Subject: Spray robots for our leased glazing booths

We lease glazing booths to sanitary-ware factories and need about 150 floor-standing six-axis spray robots a year for them. The factories' sprayers are skilled with a gun but cannot program. They must be able to teach a path by hand, carrying no more than 40 N, with the robot's drives off.

The robot carries 10 kg on its flange, with the centre of mass up to 100 mm ahead of the flange and 50 mm off its axis. The wrist centre must reach 1.5 m from the robot's vertical axis, and paths taught by hand must cover the same reach. The arm turns 150° each way about the vertical. The gun tilts 100° each way and turns 120° each way with its hoses on. We need 1 m/s at the gun, repeated within ±0.5 mm.

The glaze is water-based and not flammable, but the mist gets everywhere, and summer shop air reaches 45 °C. The wrist must be IP65. ISO 10218-1 applies.

The robot bolts to our pedestal, whose top is 500 × 950 mm. We will drill it for M12 to your pattern. Total mass must stay under 300 kg. Tools fit ISO 9409-1-40-4-M6. The booth roof supplies glaze at 2 bar and air at 6 bar in 10 mm tube. Our cabinet has six 220 V servo drives, 24 V and safety inputs.

Leased machines run two shifts, get knocked, and move between customers. Our fitters must be able to change motors and cables with the robot still on its pedestal.

Works cost should stay below €17,000 without the cabinet. The builder is a general machinery works with machining, gear cutting, fabrication, sheet metal, printing, painting and assembly. Foundries, forges, moulders, extruders, heat treaters and the usual catalogue suppliers are within reach.

The designer's answer:

## What ten kilos cost at full stretch

The payload's centre can lie 200 mm beyond the wrist centre, so that case sizes the arm. I choose 760 mm from shoulder to elbow, then 880 mm along and 130 mm across to the wrist centre. The shoulder stands 160 mm ahead of the waist axis. Reach is 160 + 760 + √(880² + 130²) = 1,810 mm.

I estimate the upper arm at 25 kg, the elbow with its drives at 22, forearm and wrist at 11, and the tilting end at 3. Stretched level, the shoulder holds (25 × 0.35 + 22 × 0.83 + 11 × 1.44 + 3 × 1.70 + 10 × 1.85) × 9.81 ≈ 650 N m. The elbow holds about 225 N m by the same sum. Tilt and roll each see about 22 N m, and the flange 98 N × 0.05 m = 5 N m.

## Teaching without moving the heavy arm

The sprayer could lead the robot itself. But a 121:1 reducer multiplies its rotor's inertia by 14,641 at the joint, so this needs force sensing and live drives. The brief forbids live drives, and the price leaves little room for sensors.

I put a separate passive arm on the same plate, with six free joints in the robot's order and an absolute encoder on each. Its tubes are carbon fibre, 45 × 41 mm. The upper one weighs 260 g, where aluminium of that size would weigh about 450 g. Each joint runs in two ball bearings, and the joints between pieces are dowelled, cross-pinned or bonded so that the measured geometry stays put.

A spring or counterweight would lighten the handle but adds mass and joints. Without one I estimate 34 N at the handle while the lower tube stands upright, inside the 40 N allowed. When that tube leans well forward, short of its bumper, the hand must hold up the elbow too and needs more than 40 N. The sprayer may let go only when the arm is parked. A falling arm can hit someone, so before release springs must balance both tubes, with enough friction in their joints to hold the arm wherever it is let go, and the hand still under 40 N everywhere. As it then also stays up in the robot's way, a catch must hold it when parked, and a safety switch there must keep the drives off until it is home. Still to be worked out are the springs' rates and anchors, a friction that holds the arm yet spares the hand, and a catch that holds the swivel as well as both tubes, since the switch must know all three to be home.

## Motors where they load least

A parallel link could drive the elbow from the shoulder. It would take 10.4 kg of motor and reducer off the elbow and save 10.4 × 9.81 × 0.76 = 78 N m. The shoulder can spare that, and the link's bearings would hang in glaze mist, so the elbow drive stays in the elbow.

Tilt and flange motors could sit behind the forearm and work through concentric shafts. That would take 2.6 kg out of the wrist, but the long shafts need more bearings and gears, which add cost and play. Two 200 W motors in the wrist drive 9 mm toothed belts instead.

The waist motor stands off the axis so that the harness can rise through the middle. A 25/91 spur pair and a hollow 33:1 reducer make 120:1.

Each motor's torque times its ratio exceeds the reducer's rating, so the reducers set the limits:

- Shoulder: 780 N m against 650.
- Elbow: 300 against 225.
- Roll: 51 against 22.
- Tilt: 36 against 22.
- Flange: 21 against 5.
- Waist: 600 N m, which only accelerates. With about 110 kg m² stretched out, that gives 5.5 rad/s².

Brakes hold the arm with the drives off. The shoulder's gives 15 × 121 = 1,815 N m. Waist, shoulder and elbow use catalogue cycloidal reducers for their shock capacity. The last three joints use strain wave units, which are light and have little play.

## The roll joint needs a second bearing

At rest and level, the 24 kg beyond the roll joint bend it with about 162 N m. At the elbow's 750 N m peak this grows to about 162 × 750 / 225 = 540 N m. The joint's size 25 unit is rated for 258 N m. A larger unit would make the whole elbow grow. I add a crossed roller bearing, 80 × 120 × 16, in front of it. It should take most of the moment, and that share has to be tested.

Its seat in the aluminium nose is 0.07 mm tight. At 45 °C the nose outgrows the steel ring by about 0.03 mm, and the drive's own heat adds to that. Retaining compound therefore backs up the fit, at the price of heating the parts to dismantle them.

## Iron up to the elbow, aluminium beyond

At 150 a year, sand castings pay for their patterns, while die-casting tools would not. Weldments for the turret would need many fitted plates and then the same machining.

The base is cast iron. Turret and upper arm are ductile iron, because the stops strike a cast fin on the one and a cast lug on the other. The upper arm stands beside the forearm's plane and so is twisted as well as bent. It is a cored box section with 7 mm walls, open at its ends for the leads.

Elbow, forearm and wrist are A356, since their mass hangs 0.8 m or more from the shoulder. The forearm's root is 89 mm outside and 79 inside, with a section modulus of 26,200 mm³. At 540 N m it sees 21 MPa.

The castings carry 1.2° draft and 3 mm of machining stock. Flat covers and brackets are laser-cut, round pieces are turned, and gears are hobbed and case-hardened.

Four M16 screws on 290 × 290 hold the foot. At the shoulder's 1,950 N m peak, two of them share 1,950 / 0.317 m, or 3.1 kN each.

## Leads that twist and hoses that stay outside

Twelve motor leads lie in a loose loop in the base, at least 950 mm long. At 170° they twist 179° a metre, just inside the 180° that robot cable allows. A lead fitted 10 mm short would exceed it, so the harness needs marks at clamp and seal. Four go on through the roll joint, with about 675 mm to twist in. That is 267° a metre, so they are torsion cable for 360°.

Glaze and air run outside in 10 mm tube, from the elbow to a clamp on the wrist and on in loops to the gun. A burst hose then puts no glaze inside the castings. The loops allow half a turn of the flange each way, which the controller must respect.

## Stops for machines that get knocked

A fin on the turret meets a steel post in a urethane sleeve at 171°. Peak waist torque puts 1,500 / 0.154 = 9.7 kN on it. About 40 mm above the socket, that bends the 20 mm pin at 515 MPa, past the 355 MPa yield of its S355, though it should bend only in a harder crash, to save the base. Before release the pin must be made stronger, and sized for the stretched arm's ½ × 110 × 2.6² = 370 J too. Urethane buffers stop shoulder and elbow 1° past their ranges.

A switch under the turret closes only with the arm in the booth, from −20° to +10°. The cabinet allows hand teaching only then.

## Building it and keeping it running

Base and turret go together first, then the shoulder drive and upper arm. The elbow is built on the bench. Forearm, wrist, harness, covers and teaching arm follow.

A key at the waist, a pin at the shoulder and paired gauge holes at the other joints set the zeros. For moving house, the robot comes off its plate and hangs from an M12 eye in the elbow.

The harness clamp rides on the connector plate and comes out with it through the base's rear window. The wrist motors leave sideways behind the belt covers, and a hatch reaches their plugs.

## Against the brief

- **Payload:** met for holding torque, on estimated masses. The tightest margin is the shoulder's, 780 N m against 650. The roll bearing's share of the bending is to be tested.
- **Reach:** met on the robot, 1.81 m. The teaching arm reaches 134 + 680 cos 17° + 888 = 1.67 m from its column, which stands 475 mm to the robot's left. That covers 1.5 m from the robot's axis straight ahead, but falls short further round to the right. Paths there are therefore taught on a piece that stands before the column, where 1.67 m covers the 1.5 m, and before release the cabinet must be made to move and turn them to the robot's own piece. This takes a second stand for the ware, a copy of the booth's own, which comes with the robot and is cleared away before the robot runs. The teaching gun touches three marks on it, and the robot's gun the same three on the booth's stand, so that the cabinet knows both places. This is to be tested with the cabinet.
- **Vertical turn:** met, 170° each way on the robot, whose arm must pass above the parked teaching arm on its left. The teaching arm swings only 93° to the left and 63° to the right, so paths beyond that cannot be taught by hand without that turning.
- **Gun tilt:** the joints allow 120° on the robot and 110° on the teaching arm. With the hoses on, it is to be tested.
- **Gun turn with hoses:** 180° on the robot and 150° on the teaching arm. The hose loops are to be tested.
- **Speed:** met for sideways strokes, as the waist's 149°/s gives 1.3 m/s even at 0.5 m radius. In-and-out strokes near full stretch are to be tested.
- **Repeatability:** to be tested. The waist's spur pair contributes 0.2 / 91 / 33 × 1,810 = 0.12 mm. One arc minute of play in its reducer would add 0.53 mm, so the supplier's figure is needed first.
- **Hand force:** missed where the lower tube leans well forward, short of its bumper. With the tube upright, 34 N estimated, to be tested with the hoses on.
- **Teaching with drives off:** met, as the teaching arm has no motors and the key switch for teaching cuts the drives.
- **IP65 wrist:** to be tested.
- **45 °C:** to be tested, for the roll bearing's seat, the motors and the electronics.
- **ISO 10218-1:** missed as yet, since the teaching arm falls when it is let go, and nothing keeps the drives from starting before it is home. The rest is to be tested together with the cabinet.
- **Mass:** 245 kg estimated, to be weighed.
- **Pedestal:** met, the plate is 456 × 845 mm, with twelve holes for M12. The connector hoods overhang its rear edge by 43 mm.
- **Flange, glaze and air:** met, with four M6 on a 40 mm circle and 10 mm fittings for 10 bar against 6.
- **Drives:** met for number and voltage. Whether the cabinet's give up to 7.5 A, and 22.5 A at peak, must be asked of the buyer.
- **Motor and cable changes in place:** laid out for, to be tested. The shoulder's and elbow's brakes leave with their motors, so the arm must be slung first.
- **Two shifts, knocks and moves:** the life of reducers, belts and leads is not shown, and must be worked out from the spraying cycle. Knocks await the stronger waist post. For moves, the eye carries 340 kg by DIN 580, against less than 245.
- **Cost:** not costed. Sand castings, catalogue drives and the unpowered teaching arm serve it; balancing that arm, its catch, switch and hood, and the second stand will add to it.

Some weak spots remain. The model does not yet have the teaching arm's balancing springs, holding friction, parking catch and safety switch, nor its hood and the second stand. The cabinet's moving and turning of taught paths is still to be made. The teaching arm's encoder caps have open lead notches, so a hood of coated cloth comes with the robot and is tied over the parked arm whenever the robot sprays or the booth is hosed. The teaching gun sprays with that hood off, so the notches also need grommets. One 14-bit encoder step is 0.022°, or 0.64 mm at full reach, in a taught path. The base has no gasket against the plate and must not stand in water until a bead of sealant is added there.

design.py (build123d, millimetres) builds the pieces and their assembly, and ends with product, the parts list, where each made piece names the folder of its shop programs. Its other words: bodies: what moves as one, the first standing still; joins: how the copies of a body hold; joints: a tree, each at 0 in the pose drawn; stops: copies that meet at the end of a range; couples: gears, screws, belts and cables; cables: drawn only; order: each copy with the way it comes from, and how far; show: about six seconds of the product at work; stands: false if it is held, hung or bolted down; mounted: what a wall, door or bench holds; yearly: how many are made in a year; spec: the ratings, loads, sizes and flows of such a product; drives: what moves each axis; tools: tool points with their payload; tolerances: datums, sizes and fits that matter, by piece. Part 1 of 6:

FILE: design.py
"""Six-axis glazing robot for sanitary ware, 10 kg, with its passive teaching arm on a shared plate."""

import functools
import math
from bisect import bisect
from itertools import accumulate

from build123d import *


# ---- Axes. x is forward, y to the left; heights count from the mounting face
SHOULDER_X, SHOULDER_Z = 160, 450
UPPER_ARM, ELBOW_OFFSET, FOREARM, FLANGE_X = 760, 130, 880, 100
LEAN, DROOP = 18, 24.5
RANGES = {"J1": (-170, 170), "J2": (-90, 140), "J3": (-150, 80), "J4": (-180, 180), "J5": (-120, 120), "J6": (-360, 360)}
PAYLOAD = 10

# ---- Foundry and shop
DRAFT, STOCK, LEAD_IN, FIT = 1.2, 3, 0.5, 0.05  # draft in degrees; machining stock; chamfer at seats; play of a spigot
BLEND = 4  # fillet of the castings
PRESS = {10: 0.005, 20: 0.008, 26: 0.01, 37: 0.015, 52: 0.02, 80: 0.03, 120: 0.07}  # interference of a bearing's tight seat, by its diameter
SLIDE = 0.02  # play of a bearing's other seat, and of a dowel's
DOWEL_FLOAT = 0.5  # room of the second dowel of a pair, each way along its slot
EDGE_BREAK = 0.35  # the mill breaks the cut edges that a hand meets
FACE_RING, BORE_RING = (1.5, 2, 1.15), (2, 2.65, 1.5)  # O-rings on a face and in a bore: cord, width and depth of the groove
PORT = (8, 1)  # grease ports and drains, M8 x 1
ZERO_HOLE, ZERO_PITCH = (4.02, 5), 60  # a pair across a joint takes the fitter's gauge of two pins; it is staggered round the joint, so that it has this pitch only at zero
GASKET_T, GASKET_GAP = 1.2, 1  # sheet rubber, free and squeezed
CLEAR = {3: 3.4, 4: 4.5, 5: 5.5, 6: 6.6, 8: 9, 10: 11, 12: 13.5, 16: 18}
HEAD = {3: 5.5, 4: 7, 5: 8.5, 6: 10, 8: 13, 10: 16, 12: 18, 16: 24}  # ISO 4762
KEY_AF = {3: 2.5, 4: 3, 5: 4, 6: 5, 8: 6, 10: 8, 12: 10, 16: 14}
PITCH = {3: 0.5, 4: 0.7, 5: 0.8, 6: 1, 8: 1.25, 10: 1.5, 12: 1.75, 16: 2}


def polar(r, angle):
    return (r * math.cos(math.radians(angle)), r * math.sin(math.radians(angle)))


def ring(r, count, start=0):
    return [polar(r, start + 360 * k / count) for k in range(count)]


def corners(a, b):
    return [(a, b), (-a, b), (-a, -b), (a, -b)]


def stagger(along):
    """How far round their joint two zero holes are set apart, which lie so far apart along it."""
    return math.sqrt(ZERO_PITCH ** 2 - along ** 2)


def clusters(outer, count, step, inner, inner_step):
    """Three groups of screws in two rows, which stand on the three posts of a cycloidal reducer's carrier."""
    rows = ((outer, count, step), (inner, count - 1, inner_step))
    return [polar(r, 120 * g + pitch * (k - (n - 1) / 2)) for g in range(3) for r, n, pitch in rows for k in range(n)]


CENTRE = [(0, 0)]

# ---- Mounting plate
PLATE_T, PLATE_X, PLATE_Y = 20, (-256, 200), (-215, 630)
PEDESTAL_HOLES = [(x, y) for x in (-228, 175) for y in (-190, 200, 560, 600)] + [(x, y) for x in (-190, 137) for y in (200, 600)]

# ---- Base
FOOT, FOOT_T, FOOT_SEAT, FOOT_WASHER = 344, 22, 20, (17, 30, 3)
FOOT_BOLTS, FOOT_DOWELS = corners(145, 145), [(150, -95), (-95, 150)]
BASE_R, BASE_TOP, BASE_WALL = 126, 175, 10
BOX_H, REAR_X, REAR_W, SIDE_Y, SIDE_W = 134, -182, 220, -205, 116  # the connector box and the battery box
PANEL_Z, PANEL_H = 67, 124
REAR_PANEL, REAR_T, REAR_WINDOW, REAR_SCREWS = 208, 4, (172, 94), corners(96, 54) + [(38, 55), (-38, 55), (0, -55)]
SIDE_PANEL, SIDE_T, SIDE_WINDOW, SIDE_SCREWS = 106, 4, (76, 90), corners(46, 54)
BLOCKS, BLOCK_SIZE, BLOCK_TOP = [(-156, 66), (-156, -66)], (34, 48), 172
POST_D, POST_H, POST_X, POST_SEAT, POST_HEAD, POST_SINK = 34, 50, -154, 146, (28, 4), 8  # the waist stop: a steel pin in a urethane sleeve
POST_PIN, POST_BOSS = (20, 36), (60, 98)  # in a crash the pin bends at the mouth of its socket, and is renewed: diameter and depth; width and underside of the boss
ZERO_PAD, ZERO_KEYWAY = (70, 30, -112), (8, 12, 4)  # width, depth, y; a DIN 6885 key goes into the keyways of base and turret only at the waist's zero: width, length, depth
ZONE_SWITCH, ZONE_GAP = (-159, -76), 3  # it stands on the right block, under the waist cam
ZONE_NUT, ZONE_SETTING = (12, 18, 6), 2  # it is screwed to its gap and locked by a nut ISO 4035 M12 x 1: thread, across flats, height; travel each way
ZONE_SHOULDER = ZONE_NUT[2] + ZONE_SETTING
CARRIER_SEAT, DECK_UNDER = 171, 153
PLUGS, PLUG_SCREWS, PLUG_WINDOW = [(10, -2), (66, -2)], corners(16, 41.5), (35, 66)  # rectangular connectors, size 10B
CODING = {"signal": (13, 27), "power": (-13, 27)}  # each connector has its coding pin in another corner
EARTH_R, EARTH_ANGLE = 66, 225  # the earth screw
RELIEF_X, RELIEF_Y = -116, -26  # the harness clamp rides on a bracket of the connector plate, and comes out through the window with it
HARNESS_BRACKET, HARNESS_BRACKET_Y, HARNESS_BRACKET_SCREWS = (60, 54, 4), 46, [(u, v) for u in (-20, 20) for v in (20, 44)]  # width and height of its upright, thickness
WAIST_INLET, WAIST_INLET_Z, GREASE_WAY = (0, 60), 162, 6  # grease enters through the deck and the carrier, rises through the reducer, and leaves by the turret
BOARD, BOARD_AT, BOARD_HOLES, BOARD_T, STANDOFF_L = (68, 46), 19, corners(29, 18), 1.6, 12
BOARD_CORNER, BOARD_INLET = 2, (-24, 8)
PACK, PACK_AT, PACK_SCREWS = (54, 32, 17), -25, [(-31, 0), (31, 0)]

# ---- Servo motors: frame, pilot, its height, bolt circle, screw, flange, shaft, its length, key, body length, cap and its length
MOTORS = {
    "waist": (130, 110, 6, 145, 8, 12, 22, 55, 6, 160, 78, 46),
    "shoulder": (130, 110, 6, 145, 8, 12, 22, 55, 6, 195, 116, 40),
    "elbow": (80, 70, 3, 90, 6, 10, 19, 35, 6, 148, 70, 27),
    "roll": (60, 50, 3, 70, 4, 7, 14, 30, 5, 104, 54, 22),
    "wrist": (60, 50, 3, 70, 4, 7, 10, 24, 3, 90, 54, 22),
}
MOTOR_SCREWS = {name: ring(m[3] / 2, 4, 45) for name, m in MOTORS.items()}

# ---- Waist: hollow cycloidal reducer, centre gear and pinion
WAIST_FLANGE, WAIST_PILOT, WAIST_CARRIER, WAIST_BORE, WAIST_INPUT = 222, 190, 150, 66, 86
WAIST_SEAT, WAIST_FLANGE_T, WAIST_LENGTH, WAIST_INPUT_END = 48, 20, 68, 79  # from the carrier's face
WAIST_CASE_SCREWS, WAIST_CARRIER_SCREWS, WAIST_GEAR_SCREWS = ring(102, 12, 3), ring(60, 8, 22.5), ring(38, 6, 30)
WAIST_RATIO, WAIST_MODULE, WAIST_TEETH, WAIST_GEAR_TEETH = 33, 2, (91, 25), (4, 24)  # where the centre gear's teeth start and end
WAIST_PINION_L, WAIST_PINION_SEAT, PINION_WEB = 91, 48, 8  # a screw draws the pinion's web against the end of the motor's shaft
WAIST_MOTOR_ANGLE, WAIST_MOTOR_Z = 78, 348
WAIST_MOTOR = polar(WAIST_MODULE * sum(WAIST_TEETH) / 2, WAIST_MOTOR_ANGLE)
TUBE_D, TUBE_BORE, TUBE_FLANGE, TUBE_L, TUBE_SCREWS = 60, 50, 88, 145, ring(37, 3)
TUBE_TRACK, TUBE_RING = 20, 8  # length of the hardened end under the seal; height of the O-ring
TUBE_LINER_BORE, TUBE_LINER_COLLAR, TUBE_LINER_END = 45, (53, 8), -9  # the leads turn in acetal; its collar is pressed into the tube, under the cap
WAIST_CAP_LEAD_IN = (1, 60)  # width and slope of the mouth that the cap's O-ring enters by
WAIST_CAP_D, WAIST_CAP_T, WAIST_CAP_SPIGOT, WAIST_CAP_SCREWS, LEAD_SEAL = 84, 4, (64, 8), ring(37, 3), (54, 14)  # closes the turret over the tube and round the leads
BACKLASH = 0.1

# ---- Turret
SKIRT_Z, SKIRT_R, TURRET_SPLIT, RIM_R, RIM_T, BODY_R, DECK_Z, TURRET_WALL = 177, 122, 248, 142, 16, 127, 300, 12
RIM_HOLES = [polar(134.5, a) for a in (205, 222, 325, 20)]
WAIST_CAM_ANGLES, WAIST_CAM_R, WAIST_CAM_T, WAIST_CAM_SCREWS = (196, 226), (128, 187), 8, RIM_HOLES[:2]  # under the rim; it covers the zone switch from J1 = -20 to +10
RIM_UNDER = TURRET_SPLIT - RIM_T / 2
FEED_PADS = [polar(118, a) for a in (156, 298)]  # inside the wall, by the risers
ROD_X, ROD_Y, ROD_Z, ROD_L, ROD_THREAD = 68, 160, 252, 130, 23  # four rods to steady the robot by while it hangs from its elbow
RIM_TAPS = (130, 145, 160, 200, 215, 230)  # round the rim's edge
DOG, DOG_UNDER = [(116, 24), (145, 8.5), (160, 8.5, 3)], 179  # half the plan of the cast fin that meets the base's post squarely at 171 degrees
POINTER_R, POINTER_SEAT, POINTER_H = 141, 238, 40  # it stands over that post at zero
WEB_Y, WEB_T, WEB_RIM_Y, RIB_Y = -58, 14, -78, 4
WEB = [(-100, 296), (-98, 352), (2, 478), (90, 478), (215, 352), (124, 268), (112, 296)]
RING_R, RING_Y, MOTOR_FACE_Y = 114, -62, 30
EYE_X, EYE_TOP, EYE_HOLES = 150, 622, (590, 610)  # the eye lifts the bare turret
BUFFER, BUFFER_R, BUFFER_ANGLES, BUFFER_SEAT = (48, 36, 29), 134, (185, -89), -61  # the arm meets them a degree past its range
BUFFER_SPIGOT, BUFFER_SINK, BUFFER_THREAD, BUFFER_BOSS = (24, 8), 13, 19, (22, -24)  # the spigot takes the blow; radius and back of its boss
SEAL_TOP, SEAL_SEAT = 308, DECK_Z - TURRET_WALL
CLAMP_X, CLAMP_Y, BRACKET_Z, BRACKET_T, BRACKET_SCREWS = -55, -165, 303, 8, [(-17, 0), (17, 0)]
BRACKET_Y, BRACKET_SIZE = -99, (58, 122)
CONDUIT_D, CLAMP_RISE, CLAMP_GRIP, CLAMP_L, CLAMP_SCREWS = 42, 38, 37, 32, [(0, 32), (0, -32)]

# ---- Cycloidal reducers of shoulder and elbow: flange, pilot, its depth, output, its height, case screws, their size, output screws
CYCLOIDS = {
    "shoulder": (212, 176, 32, 156, 30, ring(97, 16, 11.25), 8, clusters(53, 4, 16, 39, 21)),
    "elbow": (160, 128, 26, 108, 31, ring(72.5, 12, 15), 6, clusters(43, 3, 20, 29, 29)),
}
CYCLOID_FLANGE_T, CYCLOID_RATIO = 14, 121
ADAPTER_T, ADAPTER_SPIGOT, ADAPTER_SCREWS = 18, 90, ring(56, 4)

# ---- Upper arm, along x from the shoulder. Rows: x, inner face, half width, start of the bevel, outer face, its half width
ARM_ROWS = [(-50, -97, 68, -176, -224, 44), (20, -97, 84, -180, -222, 46), (120, -98, 73, -182, -219, 42), (210, -100, 62, -184, -216, 34), (320, -101, 55, -184, -212, 28),
            (450, -101, 53, -182, -208, 26), (560, -99, 57, -174, -204, 27), (660, -94, 62, -166, -201, 29), (775, -89, 64, -160, -198, 30)]
ARM_SPLIT, ARM_WALL = -111, 7
HUBS = {"shoulder": (0, 88, -92, -125, 62, 31), "elbow": (UPPER_ARM, 70, -87, -117, 52, 21)}  # x, radius, seat, outer face, screw recess, centre pocket
HUB_GRIP, HUB_PILOT, HUB_FLOOR, JACK_R = 21, 3, 9, 72
ARM_MOUTHS = ([(-60, -125), (-46, -125), (0, -160), (62, -194), (108, -209), (122, -240), (-60, -240)], [(786, -117), (772, -117), (688, -162), (606, -192), (585, -240), (786, -240)])
ARM_PADS, ARM_PAD_L = [(178, -221, 76), (578, -208, 54)], 44  # x, face, width
ARM_CLAMPS, ARM_CLAMP_Y = (82, 670), -126
ARM_CLAMP_ROOTS = (-103, -97)  # the pad of each clamp rises from within the inner wall
LUG_ANGLE, LUG_R, LUG_SIZE, LUG_Y = 17, 134, (38, 40), -66
ELBOW_STOP_R, ELBOW_STOP_ANGLE, ELBOW_STOP_SEAT, OVERRUN = 112, 15, -88, 1  # the elbow's buffer on the inner face, off the arm's line; how far past the range it meets a lug
SWITCH_PAD_X, ARM_ZERO_Y = 605, -95

# ---- Elbow housing: x along the forearm, from the elbow axis
BARREL = [(0, 0, 83), (100, 25, 27), (78, 52, 29)]  # circles in x and z
BARREL_END, ELBOW_FACE, ELBOW_WALL, ELBOW_COVER_T = 220, -56, 6, 5
BARREL_SCREWS = [(-8, 70), (-70, -7), (4, -70), (80, -20), (114, 25), (78, 68)]
CASE_X, CASE_Y, CASE_Z, CASE_BEVEL = (-18, 132), (-54, 72), (60, 234), (168, -28)
CAP_RIM = [(-43, 96, 10), (61, 96, 10), (61, 222, 10), (-22, 222, 10), (-43, 167, 10)]  # circles in y and z
CAP_BODY = [(-28, 111, 14), (46, 111, 14), (46, 207, 14), (-14, 207, 14), (-28, 168, 14)]
CAP_SCREWS, CAP_L, CAP_RIM_T, CAP_WALL = [(-47.5, 125), (-25, 91.5), (45, 91.5), (65.5, 165), (45, 226.5), (-10, 226.5)], 68, 6, 4
NOSE_R, NOSE_X, FENDER_AT = 65, 222, (150, -78)  # the fender keeps the conduit's loop off the nose
STOP_LUG, STOP_LUG_Y, ELBOW_ZERO_Y = (96, 124, 32), -80, -40  # the two lugs that the arm's buffer meets: from and to which radius, how thick
GLAND_AT, GLAND_FLANGE, GLAND_SCREWS, GLAND_L = (22, 177), 64, corners(24, 24), 82
GLAND_PORT, GLAND_BORE, GLAND_SEAL, GLAND_SEAL_TURN = 38, CONDUIT_D + 0.4, (30, 14), -4  # an insert closes the gland round the eight leads: its seat and thickness, and how the bundle lies there
LIFT_AT, LIFT_SEAT, LIFT_THREAD, LIFT_BOSS = (97, -10), (32, 2), 23, (24, 34)  # for an eye bolt DIN 580 M12: off its plate, at J2 = -10 and J3 = +10, the robot hangs plumb from it
ELBOW_DRAIN = (295, -12)  # angle round the barrel, and y
CAM_ANGLES, CAM_R, CAM_Y, CAM_EARS = (214, 276), (85, 101), (-25, -50), (222, 268)

# ---- Roll: hollow strain wave unit, size 25, behind a spur pair
ROLL_SEAT, ROLL_FLANGE, ROLL_FLANGE_T, ROLL_PILOT, ROLL_DEPTH, ROLL_OUT, ROLL_OUT_D = 144, 115, 9, 90, 27.5, 21, 70
ROLL_BORE, ROLL_INPUT, ROLL_INPUT_END = 29, 42, -33.5
ROLL_CASE_SCREWS, ROLL_OUT_SCREWS, ROLL_GEAR_SCREWS = ring(51, 12, 15), ring(28.5, 12), ring(17.75, 6)
ROLL_RATIO, ROLL_MODULE, ROLL_TEETH, ROLL_MOTOR_X, ROLL_MOTOR_ANGLE, ROLL_WALL = 50, 1.5, (45, 30), 76, 67, 13
ROLL_MOTOR = polar(ROLL_MODULE * sum(ROLL_TEETH) / 2, ROLL_MOTOR_ANGLE)
HUB_D, HUB_END, LINER_D, LINER_BORE, LINER_L = 100, 236, 28, 24, 104
ROLL_SEAL, ROLL_BEARING, ROLL_BEARING_X = (HUB_D, 120, 12), (80, 120, 16), 193  # a crossed roller bearing, tight on hub and nose, takes most of the forearm's moment off the unit's own
ROLL_ZERO_X = 186
LINER_TRACK, BUSH_BORE, BUSH_L, BUSH_MOUTH = 16, 21, 16, (34, 6)  # the hardened end under the seal; the flared bush that the leads run in

# ---- Forearm, along x from the elbow. Rows: x, half width, half height, how full the section is
FOREARM_ROWS = [(240, 44.5, 44.5, 2), (275, 44.5, 44.5, 2), (330, 42, 42, 2.3), (400, 40, 40, 2.6), (470, 38, 38, 2.7), (520, 37.5, 37.5, 2.7),
                (548, 39, 39, 2.7), (566, 45, 44, 3), (578, 54, 50, 3.4), (588, 61, 55, 3.8)]
ROOT_R, ROOT_T, ROOT_SPIGOT, ROOT_SCREWS, ROOT_DOWEL, FOREARM_WALL = 58, 12, 68, ring(51, 8, 22.5), ring(51, 1), 5
FOREARM_CORE, DRIVER_WAY = 37, (10, 48)  # greatest half size of the core; holes through the end flange for the root screws and their driver
DRIVER_PLUG_L, FOREARM_RING = 16, 80  # rubber plugs close those holes; an O-ring seals each end of the forearm, inside the screws
END_X, END_T, END_SPIGOT, END_SCREWS, SPIGOT_L = 600, 16, 70, corners(50, 43), 4
ROOT_NECK, SCALLOP, END_GRIP = (46, 5, 63), (18, 69, 16), 14  # seats of the screw heads: radius, width, cutter; offset, diameter, depth

# ---- Wrist, from its centre
WRIST_H, WRIST_SIDE, FORK_GAP, FORK_ROOT, WRIST_REAR = 60, 64, 43, -92, END_X - FOREARM
COVER = [(0, 0, 59), (-258, 49, 10), (-258, -49, 10)]
COVER_H, COVER_WALL, COVER_GRIP = 29, 4, 20
COVER_SCREWS = [(x, z) for x in (-248, -124) for z in (50, -50)] + [polar(51.5, 45), polar(51.5, -45)]
BELT_TEETH, BELT_PITCH, BELT_W, PULLEY_TEETH, PULLEY_Y = {"bend": 122, "twist": 168}, 3, 9, 30, 68  # HTD 3M
BELT_SPAN = {name: (n - PULLEY_TEETH) * BELT_PITCH / 2 for name, n in BELT_TEETH.items()}
MOTOR_PLATE, MOTOR_PLATE_SCREWS, MOTOR_WINDOW, BELT_TAKE_UP = (104, 64, 5), corners(41, 23), (68, 78), 3
HATCH_X, HATCH, HATCH_HOLE, HATCH_SEAT, HATCH_T = -182, (132, 104), (106, 76), 62, 5  # the hand hole over the motors' plugs
HATCH_SCREWS = corners(58, 45) + [(0, 45), (0, -45)]
LEAD_GRIP_T = 6  # holds the leads where they enter the wrist
CHEEK_SEAT, CHEEK_BORE, CHEEK_FLANGE, CHEEK_FLANGE_T, CHEEK_SCREWS = 56, 72, 90, 7, ring(41, 8, 22.5)
CHEEK_RING, CHEEK_THREAD, WRIST_DRAIN_X = 52.5, 8.5, -108  # O-rings and blind threads shut the belt spaces off from the fork
BEND_ZERO_Y, TWIST_ZERO_X = (25, 50), (41, 96)  # zero holes of tilt body and cheek, and of tilt body and tool flange
BEND_RATIO, BEND_OUT, BEND_SCREWS = 80, 60, ring(20, 8, 22.5)  # strain wave unit, size 20
TILT_R, TILT_W, TILT_SEAT, TILT_NOSE, TILT_BORE = 42, 41, 32, 62, 50
BEND_PILOT, TILT_PORTS = 26, [(0, 14), (0, -14)]  # grease in and out, of the mitre gears
TRUNNION_FLANGE, TRUNNION_SCREWS, TRUNNION_BEARING, TRUNNION_AT = 68, ring(29.5, 4, 45), (40, 52, 7), 52
TRUNNION_SEAL, TRUNNION_RING = (45, 62, 8), 29.5
BUMPER_D, BUMPER_H, BUMPER_STUD, BEND_STOP = 25, 25, 10, 122  # ball-ended, M6; the tilt body's flanks meet one at this angle
BEND_BUMPER_X = BUMPER_D / 2 - BUMPER_H - (TILT_R + BUMPER_D / 2) / math.sin(math.radians(BEND_STOP))
SHAFT_D, SHAFT_BEARING, SHAFT_BEARINGS_AT = 10, (10, 26, 8), (27, 55)
KEY, KEY_L, KEY_TOP, GEAR_KEY, PULLEY_KEY = 3, 10, 6, 20.5, 74  # DIN 6885; its top from the axis; its middle under gear and pulley
BEVEL_MODULE, BEVEL_TEETH, BEVEL_FACE, BEVEL_BACK, BEVEL_SET, SHIM = 1.5, 20, 7, 27, 22.5, (10, 14, 0.5)  # a shim behind each gear sets the mesh
TWIST_RATIO, TWIST_FLANGE, TWIST_PILOT, TWIST_OUT, TWIST_OUT_D = 50, 82, 60, 25, 64  # strain wave unit, size 17
TWIST_CASE_SCREWS, TWIST_OUT_SCREWS = ring(36.5, 8, 22.5), ring(28.5, 6, 30)
TOOL_PILOT, TOOL_RECESS, TOOL_SCREWS, TOOL_DOWEL = 50, 25, ring(20, 4, 45), [(20, 0)]  # ISO 9409-1-40-4-M6
GUN_X, GUN_Z, GUN_SIZE, GUN_SCREWS = 120, 26, 42, [(150, 0), (185, 0)]  # from the flange
GUN_PORTS, GUN_PORT_Y, GUN_PORT_L = [(9, 150), (-9, 180)], -31, 20  # swivel elbows for glaze and air
GUN_BRACKET_T, GUN_BRACKET_BEND, GUN_BRACKET_W, GUN_BRACKET_L = 5, 8, 32, 198
GUN_BRACKET_FOOT = [(-28, 16), (-16, 28), (18, 28), (32, GUN_BRACKET_W / 2)]  # half its outline; the corners clear the wrist past its stops

HOSE_D, HOSE_THREAD, HOSE_RISE = 10, 20, 15  # tube 10 x 8; thread of its elbow fittings, and the height of their branch
HOSE_BRACKET_AT, HOSE_BRACKET, HOSE_BRACKET_SCREWS, INLETS = (25, 80, 212), (50, 102, 5), ring(16, 2), [(0, 42), (0, 74)]
HOSE_CLAMP, HOSE_CLAMP_X, HOSE_PITCH = (30, 36, 27), -210, 20

# ---- Leads, power with brake and encoder: diameter, and place in the bundle
LEADS = {
    "waist": ((11, (8.5, -10.5)), (6, (15, -2))), "shoulder": ((11, (-8.5, -10.5)), (6, (0, -16))), "elbow": ((10, (9, 8.5)), (6, (0, 12.5))),
    "roll": ((8, (-8.5, 7.5)), (6, (-13.5, 0))), "bend": ((8, (0, 4.5)), (6, (6.5, 0))), "twist": ((8, (0, -4.5)), (6, (-6.5, 0))),
}
GRIPPED = {"bend": ((8, (-5, 24)), (6, (-16, 19))), "twist": ((8, (5, 24)), (6, (16, 19)))}  # where the last four enter the wrist
# These four twist with J4 between the gland's seal and that grip, and are torsion cable for 360 degrees a metre each way; the others are robot cable for 180
BUS_D = 4

# ---- Teaching arm
TEACH_AT, TEACH_FOOT, TEACH_FOOT_T, TEACH_FOOT_SCREWS = (-36, 475), 160, 15, corners(65, 65)
TEACH_FOOT_DOWELS, COLUMN_DOWELS, COLUMN_DOWEL_IN, HEAD_PIN = [(35, -68), (-35, 68)], ring(37.5, 2, 60), 9, (30, 20)  # the head's cross pin: angle, and depth under the column's top
COLLAR_D, COLLAR_T, COLUMN_TIES = 125, 20, (80, 165, 240, 267)
COLUMN_WINDOW, COLUMN_WINDOW_AT = (24, 22), (210, 21)  # angle and height
COLUMN_D, COLUMN_TOP_D, COLUMN_BORE, COLUMN_L, COLUMN_SCREWS, COLUMN_HEAD, HEAD_SPIGOT = 90, 76, 60, 306, ring(37.5, 4, 15), 40, 45
PIVOT_D, PIVOT_FLAT, PIVOT_Z, PIVOT_L, PIVOT_BEARING, PIVOT_FLANGE = 60, 24, 9, 58, (20, 37, 9), (56, 8)  # one joint, six times
PIVOT_SCREWS, PIVOT_CAP_SCREWS, PIVOT_PILOT, PIVOT_CAP_H, PIVOT_ROOF = corners(12, 12), ring(24.5, 4, 45), 12, 40, 4
DOWEL_D, DOWEL_DEPTH, PIVOT_DOWELS, END_DOWELS = 5, 6, ring(12.5, 2, 90), ring(24.5, 2, 90)  # every joint of the measuring chain is pinned
LEAD_R, LEAD_WAY, LEAD_NOTCH = 13, (9, 53, 12), (6.5, 5)  # the bus leads leave the encoder's underside, and the cap by notches in its rim
PIVOT_SEAT, PIVOT_STUB, ENCODER, ENCODER_SCREWS, TETHER = 13, (8, 98), (36, 22), ring(13, 2), (4, 0.4)  # height and thickness of the spring plate that the encoder hangs by
STOP_R, STOP_SLOT, STOP_PLAY, STOP_ARC = 26, 8, 0.2, 10  # a lug on the housing runs in a slot of the shaft's flange
SWING, BEND_SWING, SPIN, COLUMN_TURN = 78, 110, 150, 15  # half the range of a pivot, bend and spin shaft; the swivel's range is set away from the robot
CUSHIONED = 73  # half the range of the shoulder between its bumpers; they and the prop meet 5 degrees before a lug does
PIVOT_END, PIVOT_MIDDLE = PIVOT_Z + PIVOT_L, PIVOT_Z + PIVOT_L / 2
LINK_REACH, LINK_STEP, LINK_T = 134, 60, 10
TEACH_LOWER, TEACH_UPPER, CARBON_D, CARBON_BORE = 680, 878, 45, 41
TEACH_LEAN, TEACH_ROLL, TEACH_BEND = 90 + CUSHIONED, 20, 70  # as it is parked, on the rear bumper and on the prop
YOKE_T, YOKE_MIDDLE, YOKE_EAR = 15, (36, 26), 18  # the plate under the shoulder that carries its two bumpers
TUBE_SCREW = 14  # from each end of the upper tube; the lower one has cross pins there
PIVOT_ZERO = 8  # at a joint's zero one pin goes through its housing and so deep into its shaft
KNUCKLE_T, KNUCKLE_L, PLUG_L, SOCKET_L, FORK_L, FORK_T = 20, 50, 50, 30, 100, 8
HANDLE_AT, HANDLE_T, GRIPS, HANDLE_SCREWS, HANDLE_DOWELS = 128, 15, [(62, 11), (-148, 51)], ring(6, 2), ring(14, 2)
HANDLE_GUN, HANDLE_LEG = -94, (18, 102)  # the gun points along the last axis, as the robot's does; width and length of its leg
BUTTON_BOX, BUTTON_BOX_AT, BUTTON_BOX_SCREWS = (56, 50, 30), -132, ring(18, 2)
PROP_AT, PROP_T, PROP_W, PROP_KNEE, PROP_BEND, PROP_BEND_R, PROP_PAD = 355, 10, 20, 52, 36, 15, 5  # its fork carries the parked upper tube on a rubber pad

# ---------------------------------------------------------------- Planes and features
UP, DOWN = (Align.CENTER, Align.CENTER, Align.MIN), (Align.CENTER, Align.CENTER, Align.MAX)
machined = []  # each machined feature as it is modelled: kind, plane, sizes


def top(z=0, x=0, y=0):
    return Plane((x, y, z), (1, 0, 0), (0, 0, 1))


def under(z=0, x=0, y=0):
    return Plane((x, y, z), (1, 0, 0), (0, 0, -1))


def right(y=0, x=0, z=0):
    return Plane((x, y, z), (1, 0, 0), (0, -1, 0))


def left(y=0, x=0, z=0):
    return Plane((x, y, z), (1, 0, 0), (0, 1, 0))


def front(x=0, y=0, z=0):
    return Plane((x, y, z), (0, 1, 0), (1, 0, 0))


def back(x=0, y=0, z=0):
    return Plane((x, y, z), (0, -1, 0), (-1, 0, 0))


def flipped(points):
    """A pattern as it is seen from the other side."""
    return [(u, -v) for u, v in points]


def shifted(points, du, dv):
    return [(u + du, v + dv) for u, v in points]


def hull(circles, grow=0):
    """The outline round circles (u, v, r), which are given anticlockwise."""
    circles = [(u, v, r + grow) for u, v, r in circles]
    normals = [math.atan2(b[1] - a[1], b[0] - a[0]) - math.acos((a[2] - b[2]) / math.dist(a[:2], b[:2])) for a, b in zip(circles, circles[1:] + circles[:1])]
    edges = []
    for k, circle in enumerate(circles):
        def on(c, t):
            return (c[0] + c[2] * math.cos(t), c[1] + c[2] * math.sin(t), 0)
        start, end = normals[k - 1], normals[k]
        edges.append(Edge.make_three_point_arc(on(circle, start), on(circle, start + (end - start) % math.tau / 2), on(circle, end)))
        edges.append(Edge.make_line(on(circle, end), on(circles[(k + 1) % len(circles)], end)))
    return Face(Wire(edges))


def oblong(w, h, r, u=0, v=0):
    return hull([(u + a, v + b, r) for a, b in corners(w / 2 - r, h / 2 - r)])


def disc(r, u=0, v=0):
    return Face(Wire.make_circle(r, top(0, u, v)))


def outline(points):
    """A polygon; a corner (u, v, r) is rounded."""
    ends = []
    for before, p, after in zip(points[-1:] + points, points, points[1:] + points[:1]):
        here = Vector(*p[:2])
        a, b = (Vector(*before[:2]) - here).normalized(), (Vector(*after[:2]) - here).normalized()
        half, r = math.radians(a.get_angle(b)) / 2, p[2] if len(p) > 2 else 0
        ends.append([here + a * (r / math.tan(half)), here + (a + b).normalized() * (r / math.sin(half) - r), here + b * (r / math.tan(half))] if r else [here])
    edges = []
    for this, following in zip(ends, ends[1:] + ends[:1]):
        edges += [Edge.make_three_point_arc(*this)] if len(this) > 1 else []
        edges.append(Edge.make_line(this[-1], following[0]))
    return Face(Wire(edges))


def pad(plane, sketch, height, edge=0, draft=0, mode=Mode.ADD):
    """Extrudes a sketch from a plane, with draft, and rounds its far edge."""
    way = plane.z_dir * math.copysign(1, height)
    face = plane * sketch
    with BuildPart(mode=Mode.PRIVATE) as boss:
        extrude(face if face.normal_at().dot(way) > 0 else -face, abs(height), taper=draft)
        if edge:
            fillet(boss.faces().sort_by(Axis((0, 0, 0), way))[-1].edges(), edge)
    add(boss.part, mode=mode)


def drawn(plane, sketch, up, down, edge=0, mode=Mode.ADD):
    """A shape that leaves the sand to both sides of a parting plane."""
    with BuildPart(mode=Mode.PRIVATE) as both:
        pad(plane, sketch, up, edge, DRAFT)
        pad(plane, sketch, -down, edge, DRAFT)
    add(both.part, mode=mode)


def spin(profile, plane=Plane.XY, mode=Mode.ADD):
    """Revolves a profile (r, z) about the plane's normal."""
    revolve(plane.location * (Plane.XZ * outline(profile)), Axis(plane.origin, plane.z_dir), mode=mode)


def inside_corners(shape, where=lambda point: True):
    """The hollow edges of a casting, which the pattern maker fills with a fillet."""
    sides, found = {}, []
    for face in shape.faces():
        for edge in face.edges():
            sides.setdefault(edge, []).append(face)
    for edge, faces in sides.items():
        point = edge.position_at(0.5)
        if len(faces) == 2 and where(point):
            turn = faces[0].normal_at(point) - faces[1].normal_at(point)
            found += [edge] * (turn.length > 0.3 and shape.is_inside(point + turn * 0.1))
    return found


def bosses(plane, points, d, height, mode=Mode.ADD):
    """Cylinders that stand on the plane, or hang from it if the height is negative."""
    with Locations(*[plane.location * Pos(u, v) for u, v in points]):
        Cylinder(d / 2, abs(height), align=UP if height > 0 else DOWN, mode=mode)


def holes(plane, points, d, depth, kind="drill", pitch=None):
    bosses(plane, points, d, -depth, Mode.SUBTRACT)
    machined.append((kind, plane, points, d, depth, pitch))


def tapped(plane, points, d, depth, pitch=None):
    holes(plane, points, d, depth, "tap", pitch or PITCH[d])


def reamed(plane, points, d, depth):
    holes(plane, points, d, depth, "ream")


def dowel_pair(plane, points, d, depth):
    """A reamed hole locates. A slot of the same width, which points at it, clocks, and takes up the error in the dowels' pitch."""
    hole, middle = (Vector(*point) for point in points)
    ends = [middle + (middle - hole).normalized() * (way * DOWEL_FLOAT) for way in (1, -1)]
    slot = hull([(end.X, end.Y, (d + SLIDE) / 2) for end in ends])
    reamed(plane, points[:1], d + SLIDE, depth)
    pad(plane, slot, -depth, mode=Mode.SUBTRACT)
    machined.append(("slot", plane, points[1:], d + SLIDE, depth, ends))


def sunk(plane, points, d, depth):
    holes(plane, points, d, depth, "sink")


def zero_hole(plane, depth=ZERO_HOLE[1]):
    reamed(plane, CENTRE, ZERO_HOLE[0], depth)


def grease_port(plane, points=CENTRE, depth=18):
    tapped(plane, points, PORT[0], depth, PORT[1])


def buffer_seat(plane):
    seat(plane, *BUFFER_SPIGOT)
    tapped(plane.offset(-BUFFER_SPIGOT[1]), CENTRE, 12, BUFFER_THREAD)


def radial(r, angle, z):
    """A plane on the outside of a drum about z."""
    return Plane(Rot(0, 0, angle) * front(r, 0, z).location)


def face_groove(plane, bore):
    """For the O-ring of that bore."""
    cord, width, depth = FACE_RING
    inner = (bore + cord - width) / 2
    spin([(inner, 0), (inner, -depth), (inner + width, -depth), (inner + width, 0)], plane, Mode.SUBTRACT)


def milled_groove(plane, bore):
    face_groove(plane, bore)
    machined.append(("groove", plane, CENTRE, bore + FACE_RING[0], FACE_RING[2], FACE_RING[1]))


def bore_groove(d, z):
    """The corners, upward, of the O-ring groove round a spigot that fits the bore d."""
    _, width, depth = BORE_RING
    return [((d - FIT) / 2, z - width / 2), (d / 2 - depth, z - width / 2), (d / 2 - depth, z + width / 2), ((d - FIT) / 2, z + width / 2)]


def seat(plane, d, depth, lead=LEAD_IN):
    """A finished bore with a lead-in chamfer at its mouth."""
    mouth = [(d / 2, -lead), (d / 2 + lead, 0)] if lead else [(d / 2, 0)]
    spin([(0, -depth), (d / 2, -depth), *mouth, (0, 0)], plane, Mode.SUBTRACT)
    machined.append(("seat", plane, CENTRE, d, depth, lead))


def skim(plane, sketch, stock=STOCK + 4):
    """Faces a casting: takes off what stands above the plane within the sketch."""
    pad(plane, sketch, stock, mode=Mode.SUBTRACT)
    machined.append(("skim", plane, sketch, None, stock, None))


def spur(module, teeth):
    """Involute teeth, 20 degrees; one points along x."""
    pitch, angle = module * teeth / 2, math.radians(20)
    base, root, tip = pitch * math.cos(angle), pitch - 1.25 * module, pitch + module

    def half(r):
        t = math.acos(min(base / r, 1))
        return math.degrees((math.pi * module - 2 * BACKLASH) / (4 * pitch) + math.tan(angle) - angle - math.tan(t) + t)

    foot, edges = max(base, root + 0.35 * module), []
    relief = half(foot) + math.degrees(0.22 * module / root)
    for k in range(teeth):
        a = 360 * k / teeth
        flanks = [[polar(r, a + side * half(r)) for r in (foot, (foot + tip) / 2, tip)] for side in (-1, 1)]
        edges += [Edge.make_line(polar(root, a - relief), flanks[0][0]), Edge.make_three_point_arc(*flanks[0]), Edge.make_line(flanks[0][2], flanks[1][2]),
                  Edge.make_three_point_arc(*flanks[1][::-1]), Edge.make_line(flanks[1][0], polar(root, a + relief)), Edge.make_line(polar(root, a + relief), polar(root, a + 360 / teeth - relief))]
    return Face(Wire(edges))


def full_section(x, half_w, half_h, n):
    """A closed section across x between an ellipse (n = 2) and a square, whose halves lean in from z = 0 for draft."""
    edges, lean = [], half_h * math.tan(math.radians(DRAFT))
    for high in (half_h, -half_h):
        turns = [k * math.pi / 400 for k in range(401)]
        rise = [math.sin(t) ** (2 / n) if 0 < k < 400 else 0 for k, t in enumerate(turns)]
        fine = [Vector(x, (half_w - lean * r) * math.copysign(abs(math.cos(t)) ** (2 / n), math.cos(t)), high * r) for t, r in zip(turns, rise)]
        run = [0, *accumulate((b - a).length for a, b in zip(fine, fine[1:]))]
        spots = [(bisect(run, s := run[-1] * k / 12) - 1, s) for k in range(1, 12)]
        points = [fine[0], *(fine[i] + (fine[i + 1] - fine[i]) * ((s - run[i]) / (run[i + 1] - run[i])) for i, s in spots), fine[-1]]
        ways = [Vector(0, -2 * lean, way * high).normalized() * (run[-1] / 12) for way in (1, -1)]
        edges.append(Edge.make_spline(points, ways, parameters=list(range(13)), scale=False))
    return Wire(edges)


def even(rows, count=22):
    """Rows at even steps, on curves through the given ones that never overshoot them."""
    steps = [math.hypot(b[0] - a[0], 2 * (b[1] - a[1])) for a, b in zip(rows, rows[1:])]
    rates = [[(v - u) / h for u, v in zip(a, b)] for a, b, h in zip(rows, rows[1:], steps)]
    slopes = [rates[0], *([2 * p * q / (p + q) if p * q > 0 else 0 for p, q in zip(a, b)] for a, b in zip(rates, rates[1:])), rates[-1]]
    run, out = [0, *accumulate(steps)], []
    for s in (run[-1] * i / (count - 1) for i in range(count)):
        k = min(bisect(run, s), len(steps)) - 1
        t, h = (s - run[k]) / steps[k], steps[k]
        out.append([(1 + 2 * t) * (1 - t) ** 2 * a + t * (1 - t) ** 2 * h * p + t * t * (3 - 2 * t) * b + t * t * (t - 1) * h * q for a, b, p, q in zip(rows[k], rows[k + 1], slopes[k], slopes[k + 1])])
    return out


# ---------------------------------------------------------------- Plate and base
def make_mounting_plate():
    with BuildPart() as plate:
        pad(top(), oblong(PLATE_X[1] - PLATE_X[0], PLATE_Y[1] - PLATE_Y[0], 20, sum(PLATE_X) / 2, sum(PLATE_Y) / 2), PLATE_T)
        holes(top(PLATE_T), PEDESTAL_HOLES, CLEAR[12], PLATE_T)
        tapped(top(PLATE_T), FOOT_BOLTS, 16, PLATE_T)
        reamed(top(PLATE_T), FOOT_DOWELS, 7.98, PLATE_T)
        tapped(top(PLATE_T, *TEACH_AT), TEACH_FOOT_SCREWS, 10, PLATE_T)
        reamed(top(PLATE_T, *TEACH_AT), TEACH_FOOT_DOWELS, 8 - SLIDE, PLATE_T)
    return plate.part


@functools.cache
def base_outside():
    floor, high = top(-STOCK), BOX_H + STOCK
    with BuildPart() as body:
        pad(floor, oblong(FOOT, FOOT, 28), FOOT_T + STOCK, 3, DRAFT)
        spin([(0, -STOCK), (BASE_R, -STOCK), (BASE_R - 4, BASE_TOP + STOCK), (0, BASE_TOP + STOCK)])
        pad(floor, oblong(5 - REAR_X, REAR_W, 6, (REAR_X - 5) / 2), high, 3, DRAFT)
        pad(floor, oblong(SIDE_W, 5 - SIDE_Y, 6, 0, (SIDE_Y - 5) / 2), high, 3, DRAFT)
        for x, y in BLOCKS:
            pad(top(BOX_H - 2), oblong(*BLOCK_SIZE, 4, x, y), BLOCK_TOP - BOX_H + 2, 2, DRAFT)
        pad(top(BOX_H - 2), oblong(*ZERO_PAD[:2], 6, 0, ZERO_PAD[2]), BASE_TOP - BOX_H - 4, 2, DRAFT)
        fillet(inside_corners(body.part), BLEND)
        pad(top(BOX_H - 2), oblong(70, POST_BOSS[0], 8, REAR_X + 37), POST_SEAT + STOCK - BOX_H + 2, draft=3)
        fillet(inside_corners(body.part), BLEND / 2)
    return body.part


@functools.cache
def base_room():
    inner, roof = BASE_R - BASE_WALL - 2, BOX_H - BASE_WALL
    with BuildPart() as room:
        spin([(0, -10), (inner + 2, -10), (inner - 1, BASE_TOP - 14, 10), (84, BASE_TOP - 14), (74, DECK_UNDER - STOCK), (TUBE_D / 2 - STOCK, DECK_UNDER - STOCK), (TUBE_D / 2 - STOCK, BASE_TOP + 10), (0, BASE_TOP + 10)])
        pad(front(REAR_X + 16, 0, PANEL_Z), oblong(REAR_W - 24, 2 * (roof - PANEL_Z), 10), -REAR_X - 40)
        pad(front(REAR_X - 12, 0, PANEL_Z), oblong(*REAR_WINDOW, 10), 40)
        pad(left(SIDE_Y + 16, 0, PANEL_Z), oblong(SIDE_W - 24, 2 * (roof - PANEL_Z) - 2, 10), -SIDE_Y - 100)
        pad(left(SIDE_Y - 12, 0, PANEL_Z), oblong(*SIDE_WINDOW, 8), 40)
        pad(top(DECK_UNDER - STOCK), oblong(20, 60, 4, 0, inner - 19), 14, mode=Mode.SUBTRACT)  # a rib under the grease inlet
        pad(top(POST_BOSS[1]), oblong(66, POST_BOSS[0], 8, POST_X - 3), BOX_H - POST_BOSS[1], mode=Mode.SUBTRACT)
    return room.part


BASE_PORT = left(BASE_R - 3.5, 0, WAIST_INLET_Z)


def make_base():
    rear, side = back(REAR_X, 0, PANEL_Z), right(SIDE_Y, 0, PANEL_Z)
    with BuildPart() as base:
        add(base_outside())
        add(base_room(), mode=Mode.SUBTRACT)
        skim(under(), oblong(600, 600, 40))
        skim(top(BASE_TOP), disc(220))
        skim(rear, oblong(340, 260, 40))
        skim(side, oblong(260, 260, 40))
        skim(under(DECK_UNDER), disc(78), 5)
        seat(top(BASE_TOP), WAIST_CARRIER, BASE_TOP - CARRIER_SEAT)
        seat(under(DECK_UNDER), TUBE_D, CARRIER_SEAT - DECK_UNDER)
        holes(top(CARRIER_SEAT), WAIST_CARRIER_SCREWS, CLEAR[10], CARRIER_SEAT - DECK_UNDER)
        tapped(under(DECK_UNDER), TUBE_SCREWS, 5, 10)
        tapped(under(DECK_UNDER), [polar(EARTH_R, -EARTH_ANGLE)], 6, 11)
        holes(BASE_PORT, CENTRE, PORT[0] - PORT[1], BASE_PORT.origin.Y - WAIST_INLET[1] + 5, "jig")
        grease_port(BASE_PORT, depth=12)
        holes(top(CARRIER_SEAT), [WAIST_INLET], GREASE_WAY, CARRIER_SEAT - WAIST_INLET_Z)
        skim(top(POST_SEAT, POST_X), oblong(72, 76, 11, -10))
        seat(top(POST_SEAT, POST_X), *POST_PIN)
        tapped(top(POST_SEAT - POST_PIN[1], POST_X), CENTRE, 8, POST_SEAT - POST_PIN[1] - POST_BOSS[1])
        skim(top(BASE_TOP - ZERO_KEYWAY[1], 0, ZERO_KEYWAY[2] - SKIRT_R), oblong(ZERO_KEYWAY[0], 30, 3.5, 0, -11), ZERO_KEYWAY[1])
        holes(top(BLOCK_TOP), [ZONE_SWITCH], 11, BLOCK_TOP - BOX_H + BASE_WALL + 2)
        tapped(top(BLOCK_TOP), [ZONE_SWITCH], 12, 20, 1)
        sunk(top(FOOT_T), FOOT_BOLTS, 34, FOOT_T - FOOT_SEAT)
        holes(under(), FOOT_BOLTS, CLEAR[16], FOOT_SEAT)
        for dowel, d in zip(FOOT_DOWELS, (8.02, 8.2)):  # one locates, the other clocks
            holes(top(FOOT_T), [dowel], d, FOOT_T + STOCK, "jig")
        tapped(rear, REAR_SCREWS, 5, 10)
        tapped(side, SIDE_SCREWS, 5, 10)
    return base.part


def make_connector_plate():
    with BuildPart() as plate:
        pad(top(), oblong(REAR_PANEL, PANEL_H, 4), REAR_T)
        holes(top(REAR_T), REAR_SCREWS, CLEAR[5], REAR_T, "laser")
        for at in PLUGS:
            pad(top(), oblong(*PLUG_WINDOW, 3, *at), REAR_T, mode=Mode.SUBTRACT)
            tapped(top(REAR_T), shifted(PLUG_SCREWS, *at), 4, REAR_T)
        tapped(top(REAR_T), shifted(HARNESS_BRACKET_SCREWS, -HARNESS_BRACKET_Y, -CLAMP_RISE - HARNESS_BRACKET[2]), 4, REAR_T)
    return plate.part


SHELF_CLAMP = (RELIEF_X - REAR_X + GASKET_GAP, RELIEF_Y - HARNESS_BRACKET_Y)  # from the bracket's heel


def shelf_outline(heel):
    """The harness bracket's shelf, from x = heel forward."""
    (x, y), half = SHELF_CLAMP, HARNESS_BRACKET[0] / 2
    return outline([(heel, -half), (x - 44, -half, 6), (x - CLAMP_L / 2, y - 42, 6), (x + CLAMP_L / 2, y - 42, 6), (x + CLAMP_L / 2, y + 42, 10), (x - CLAMP_L, half, 10), (heel, half)])


def make_harness_bracket():
    """x runs into the base from the connector plate."""
    width, high, t = HARNESS_BRACKET
    with BuildPart() as bracket:
        pad(right(width / 2), outline([(0, 0, 2 * t), (3 * t, 0), (3 * t, t), (t, t, t), (t, high), (0, high)]), width)
        pad(top(), shelf_outline(3 * t), t)
        holes(top(t, *SHELF_CLAMP), CLAMP_SCREWS, CLEAR[6], t, "laser")
        holes(front(t), HARNESS_BRACKET_SCREWS, CLEAR[4], t, "laser")
    return bracket.part


def make_battery_cover():
    with BuildPart() as cover:
        pad(top(), oblong(SIDE_PANEL, PANEL_H, 4), SIDE_T)
        holes(top(SIDE_T), SIDE_SCREWS, CLEAR[5], SIDE_T, "laser")
        holes(top(SIDE_T), shifted(BOARD_HOLES, 0, BOARD_AT), 4.2, SIDE_T)  # clinch standoffs
        tapped(top(SIDE_T), shifted(PACK_SCREWS, 0, PACK_AT), 3, SIDE_T)
    return cover.part

def gasket(outer, inner, screws, size, ears=0):
    with BuildPart() as sheet:
        pad(top(), outer, GASKET_T)
        pad(top(), inner, GASKET_T, mode=Mode.SUBTRACT)
        if ears:
            bosses(top(), screws, ears, GASKET_T)
        holes(top(GASKET_T), screws, CLEAR[size], GASKET_T, "laser")
    return sheet.part


def make_connector_gasket():
    return gasket(oblong(REAR_PANEL, PANEL_H, 4), oblong(*REAR_WINDOW, 10), REAR_SCREWS, 5)


def make_battery_gasket():
    return gasket(oblong(SIDE_PANEL, PANEL_H, 4), oblong(*SIDE_WINDOW, 8), SIDE_SCREWS, 5)


def make_battery_board():
    with BuildPart() as board:
        pad(top(), oblong(*BOARD, BOARD_CORNER), BOARD_T)
        holes(top(BOARD_T), BOARD_HOLES, 3.2, BOARD_T)
    return board.part


def stepped(steps, chamfer=LEAD_IN):
    """The profile of a turned piece from corners (r, z); a corner marked with a third value is chamfered."""
    profile = []
    for before, p, after in zip(steps[-1:] + steps, steps, steps[1:] + steps[:1]):
        toward = [tuple(a + (b - a) * chamfer / math.dist(p[:2], q[:2]) for a, b in zip(p[:2], q[:2])) for q in (before, after)]
        profile += toward if len(p) > 2 else [p]
    return profile


def journal(bearing):
    """Radius of the seat in a bearing's bore."""
    return (bearing[0] + PRESS[bearing[0]]) / 2


def nest(bearing):
    """Radius of the seat round a bearing."""
    return (bearing[1] - PRESS[bearing[1]]) / 2


C = "chamfer"
POST_SLEEVE = (POST_PIN[0], POST_D, POST_H - POST_HEAD[1])
POST = stepped([(CLEAR[8] / 2, -POST_PIN[1]), ((POST_PIN[0] - FIT) / 2, -POST_PIN[1], C), ((POST_PIN[0] - FIT) / 2, POST_SLEEVE[2]), (POST_HEAD[0] / 2, POST_SLEEVE[2]), (POST_HEAD[0] / 2, POST_H, C),
                (7, POST_H), (7, POST_H - POST_SINK), (CLEAR[8] / 2, POST_H - POST_SINK)], 1)
POINTER = stepped([(CLEAR[12] / 2, 0), (POST_D / 2, 0, C), (POST_D / 2, POINTER_H, C), (10, POINTER_H, C), (10, POINTER_H - 14), (CLEAR[12] / 2, POINTER_H - 14)], 1)
TUBE_COLLAR_Z = TUBE_L - TUBE_LINER_COLLAR[1]
CABLE_TUBE = stepped([(TUBE_BORE / 2, -5, C), (TUBE_FLANGE / 2, -5, C), (TUBE_FLANGE / 2, 0), ((TUBE_D - FIT) / 2, 0), *bore_groove(TUBE_D, TUBE_RING), ((TUBE_D - FIT) / 2, TUBE_L, C),
                      (TUBE_LINER_COLLAR[0] / 2, TUBE_L, C), (TUBE_LINER_COLLAR[0] / 2, TUBE_COLLAR_Z), (TUBE_BORE / 2, TUBE_COLLAR_Z)], 1)
TUBE_LINER = stepped([(TUBE_LINER_BORE / 2, TUBE_LINER_END + 6), (TUBE_LINER_BORE / 2 + 1, TUBE_LINER_END), (TUBE_BORE / 2 - 0.2, TUBE_LINER_END, C), (TUBE_BORE / 2 - 0.2, TUBE_COLLAR_Z),
                      (TUBE_LINER_COLLAR[0] / 2 + 0.04, TUBE_COLLAR_Z, C), (TUBE_LINER_COLLAR[0] / 2 + 0.04, TUBE_L, C), (TUBE_LINER_BORE / 2, TUBE_L, C)])
WAIST_CAP = stepped([(LEAD_SEAL[0] / 2 - 3, -WAIST_CAP_SPIGOT[1], C), ((WAIST_CAP_SPIGOT[0] - FIT) / 2, -WAIST_CAP_SPIGOT[1], C), *bore_groove(WAIST_CAP_SPIGOT[0], -WAIST_CAP_SPIGOT[1] / 2), ((WAIST_CAP_SPIGOT[0] - FIT) / 2, 0),
                     (WAIST_CAP_D / 2, 0), (WAIST_CAP_D / 2, WAIST_CAP_T, C), (LEAD_SEAL[0] / 2 + 4, WAIST_CAP_T), (LEAD_SEAL[0] / 2 + 4, WAIST_CAP_T + LEAD_SEAL[1], C), (LEAD_SEAL[0] / 2, WAIST_CAP_T + LEAD_SEAL[1], C),
                     (LEAD_SEAL[0] / 2, WAIST_CAP_T), (LEAD_SEAL[0] / 2 - 3, WAIST_CAP_T)])


def make_stop_post():
    with BuildPart() as post:
        spin(POST)
    return post.part


def make_pointer():
    with BuildPart() as pointer:
        spin(POINTER)
    return pointer.part


def make_waist_cap():
    with BuildPart() as cap:
        spin(WAIST_CAP)
        holes(top(WAIST_CAP_T), WAIST_CAP_SCREWS, CLEAR[4], WAIST_CAP_T)
    return cap.part


def make_cable_tube():
    with BuildPart() as tube:
        spin(CABLE_TUBE)
        holes(under(-5), TUBE_SCREWS, CLEAR[5], 5)
    return tube.part


def make_tube_liner():
    with BuildPart() as liner:
        spin(TUBE_LINER)
    return liner.part


# ---------------------------------------------------------------- Gears
def tip_radius(module, teeth):
    return module * (teeth + 2) / 2


def keyway(motor):
    """Width, and depth from the axis, of the DIN 6885 keyway for that motor's shaft."""
    shaft, key = MOTORS[motor][6], MOTORS[motor][8]
    return key, shaft / 2 + key / 2 - 0.2


def gear(blank, module, teeth, start, width):
    """A turned blank with teeth from start over width."""
    spin(blank)
    pad(top(start), disc(tip_radius(module, teeth) + 1) - spur(module, teeth), width, mode=Mode.SUBTRACT)


PINIONS, ROLL_GEAR_TEETH = {"waist": (WAIST_PINION_L, 22), "roll": (28, 16)}, (2.5, 16.5)  # length and face width; where the teeth start and end
PINION_SET, KEY_RELIEF = (6, 4), (14.5, 4)  # the set screw on the roll pinion's key: where, thread; radius and width of the groove that the waist pinion's keyway ends in
WAIST_TIPS, ROLL_TIPS = [tip_radius(WAIST_MODULE, teeth) for teeth in WAIST_TEETH], [tip_radius(ROLL_MODULE, teeth) for teeth in ROLL_TEETH]
CENTRE_GEAR = stepped([(WAIST_BORE / 2, 3), (WAIST_INPUT / 2, 3), (WAIST_INPUT / 2, 0, C), (50, 0), (54, WAIST_GEAR_TEETH[0]), (WAIST_TIPS[0], WAIST_GEAR_TEETH[0]), (WAIST_TIPS[0], WAIST_GEAR_TEETH[1]),
                       (76, WAIST_GEAR_TEETH[1]), (62, 11), (WAIST_BORE / 2, 11)])
WAIST_PINION = stepped([(11, 0, C), (20, 0, C), (20, WAIST_PINION_L - PINIONS["waist"][1]), (WAIST_TIPS[1], WAIST_PINION_L - PINIONS["waist"][1]), (WAIST_TIPS[1], WAIST_PINION_L), (6.5, WAIST_PINION_L),
                        (6.5, WAIST_PINION_SEAT + PINION_WEB), (CLEAR[6] / 2, WAIST_PINION_SEAT + PINION_WEB), (CLEAR[6] / 2, WAIST_PINION_SEAT), (KEY_RELIEF[0], WAIST_PINION_SEAT),
                        (KEY_RELIEF[0], WAIST_PINION_SEAT - KEY_RELIEF[1]), (11, WAIST_PINION_SEAT - KEY_RELIEF[1])])
ROLL_GEAR = stepped([(ROLL_BORE / 2, 3), (ROLL_INPUT / 2, 3), (ROLL_INPUT / 2, 0, C), (26, 0, C), (26, ROLL_GEAR_TEETH[0]), (ROLL_TIPS[0], ROLL_GEAR_TEETH[0]), (ROLL_TIPS[0], ROLL_GEAR_TEETH[1]),
                     (21.5, ROLL_GEAR_TEETH[1]), (21.5, 9), (ROLL_BORE / 2, 9)])
ROLL_PINION = stepped([(7, 0, C), (15, 0, C), (15, 12), (ROLL_TIPS[1], 12), (ROLL_TIPS[1], 28), (7, 28)])


def make_centre_gear():
    with BuildPart() as wheel:
        gear(CENTRE_GEAR, WAIST_MODULE, WAIST_TEETH[0], WAIST_GEAR_TEETH[0], WAIST_GEAR_TEETH[1] - WAIST_GEAR_TEETH[0])
        holes(top(11), WAIST_GEAR_SCREWS, CLEAR[5], 8)
    return wheel.part


def cut_keyway(motor, length, start=0):
    key, deep = keyway(motor)
    with Locations((deep / 2, 0, start)):
        Box(deep, key, length, align=UP, mode=Mode.SUBTRACT)


def make_waist_pinion():
    length, width = PINIONS["waist"]
    with BuildPart() as wheel:
        gear(WAIST_PINION, WAIST_MODULE, WAIST_TEETH[1], length - width, width)
        cut_keyway("waist", WAIST_PINION_SEAT)
    return wheel.part


def make_roll_pinion():
    (z, thread), (length, width), hub = PINION_SET, PINIONS["roll"], ROLL_PINION[3][0]
    with BuildPart() as wheel:
        gear(ROLL_PINION, ROLL_MODULE, ROLL_TEETH[1], length - width, width)
        cut_keyway("roll", length)
        tapped(front(hub, 0, z), CENTRE, thread, hub - keyway("roll")[1] + 1)
    return wheel.part


def make_roll_gear():
    with BuildPart() as wheel:
        gear(ROLL_GEAR, ROLL_MODULE, ROLL_TEETH[0], ROLL_GEAR_TEETH[0], ROLL_GEAR_TEETH[1] - ROLL_GEAR_TEETH[0])
        holes(under(3), ROLL_GEAR_SCREWS, CLEAR[3], 6)
    return wheel.part


# ---------------------------------------------------------------- Turret
BUFFER_SPOTS = [polar(BUFFER_R, angle) for angle in BUFFER_ANGLES]
SHOULDER = dict(x=SHOULDER_X, z=SHOULDER_Z)
TURRET_PORTS = [top(DECK_Z, -70, -10), back(-BODY_R, 0, 272), top(SHOULDER_Z + RING_R + 0.5, SHOULDER_X, -26), front(SHOULDER_X + RING_R + 0.5, -26, SHOULDER_Z)]  # grease outlet and vent, of waist and shoulder, behind the reducers
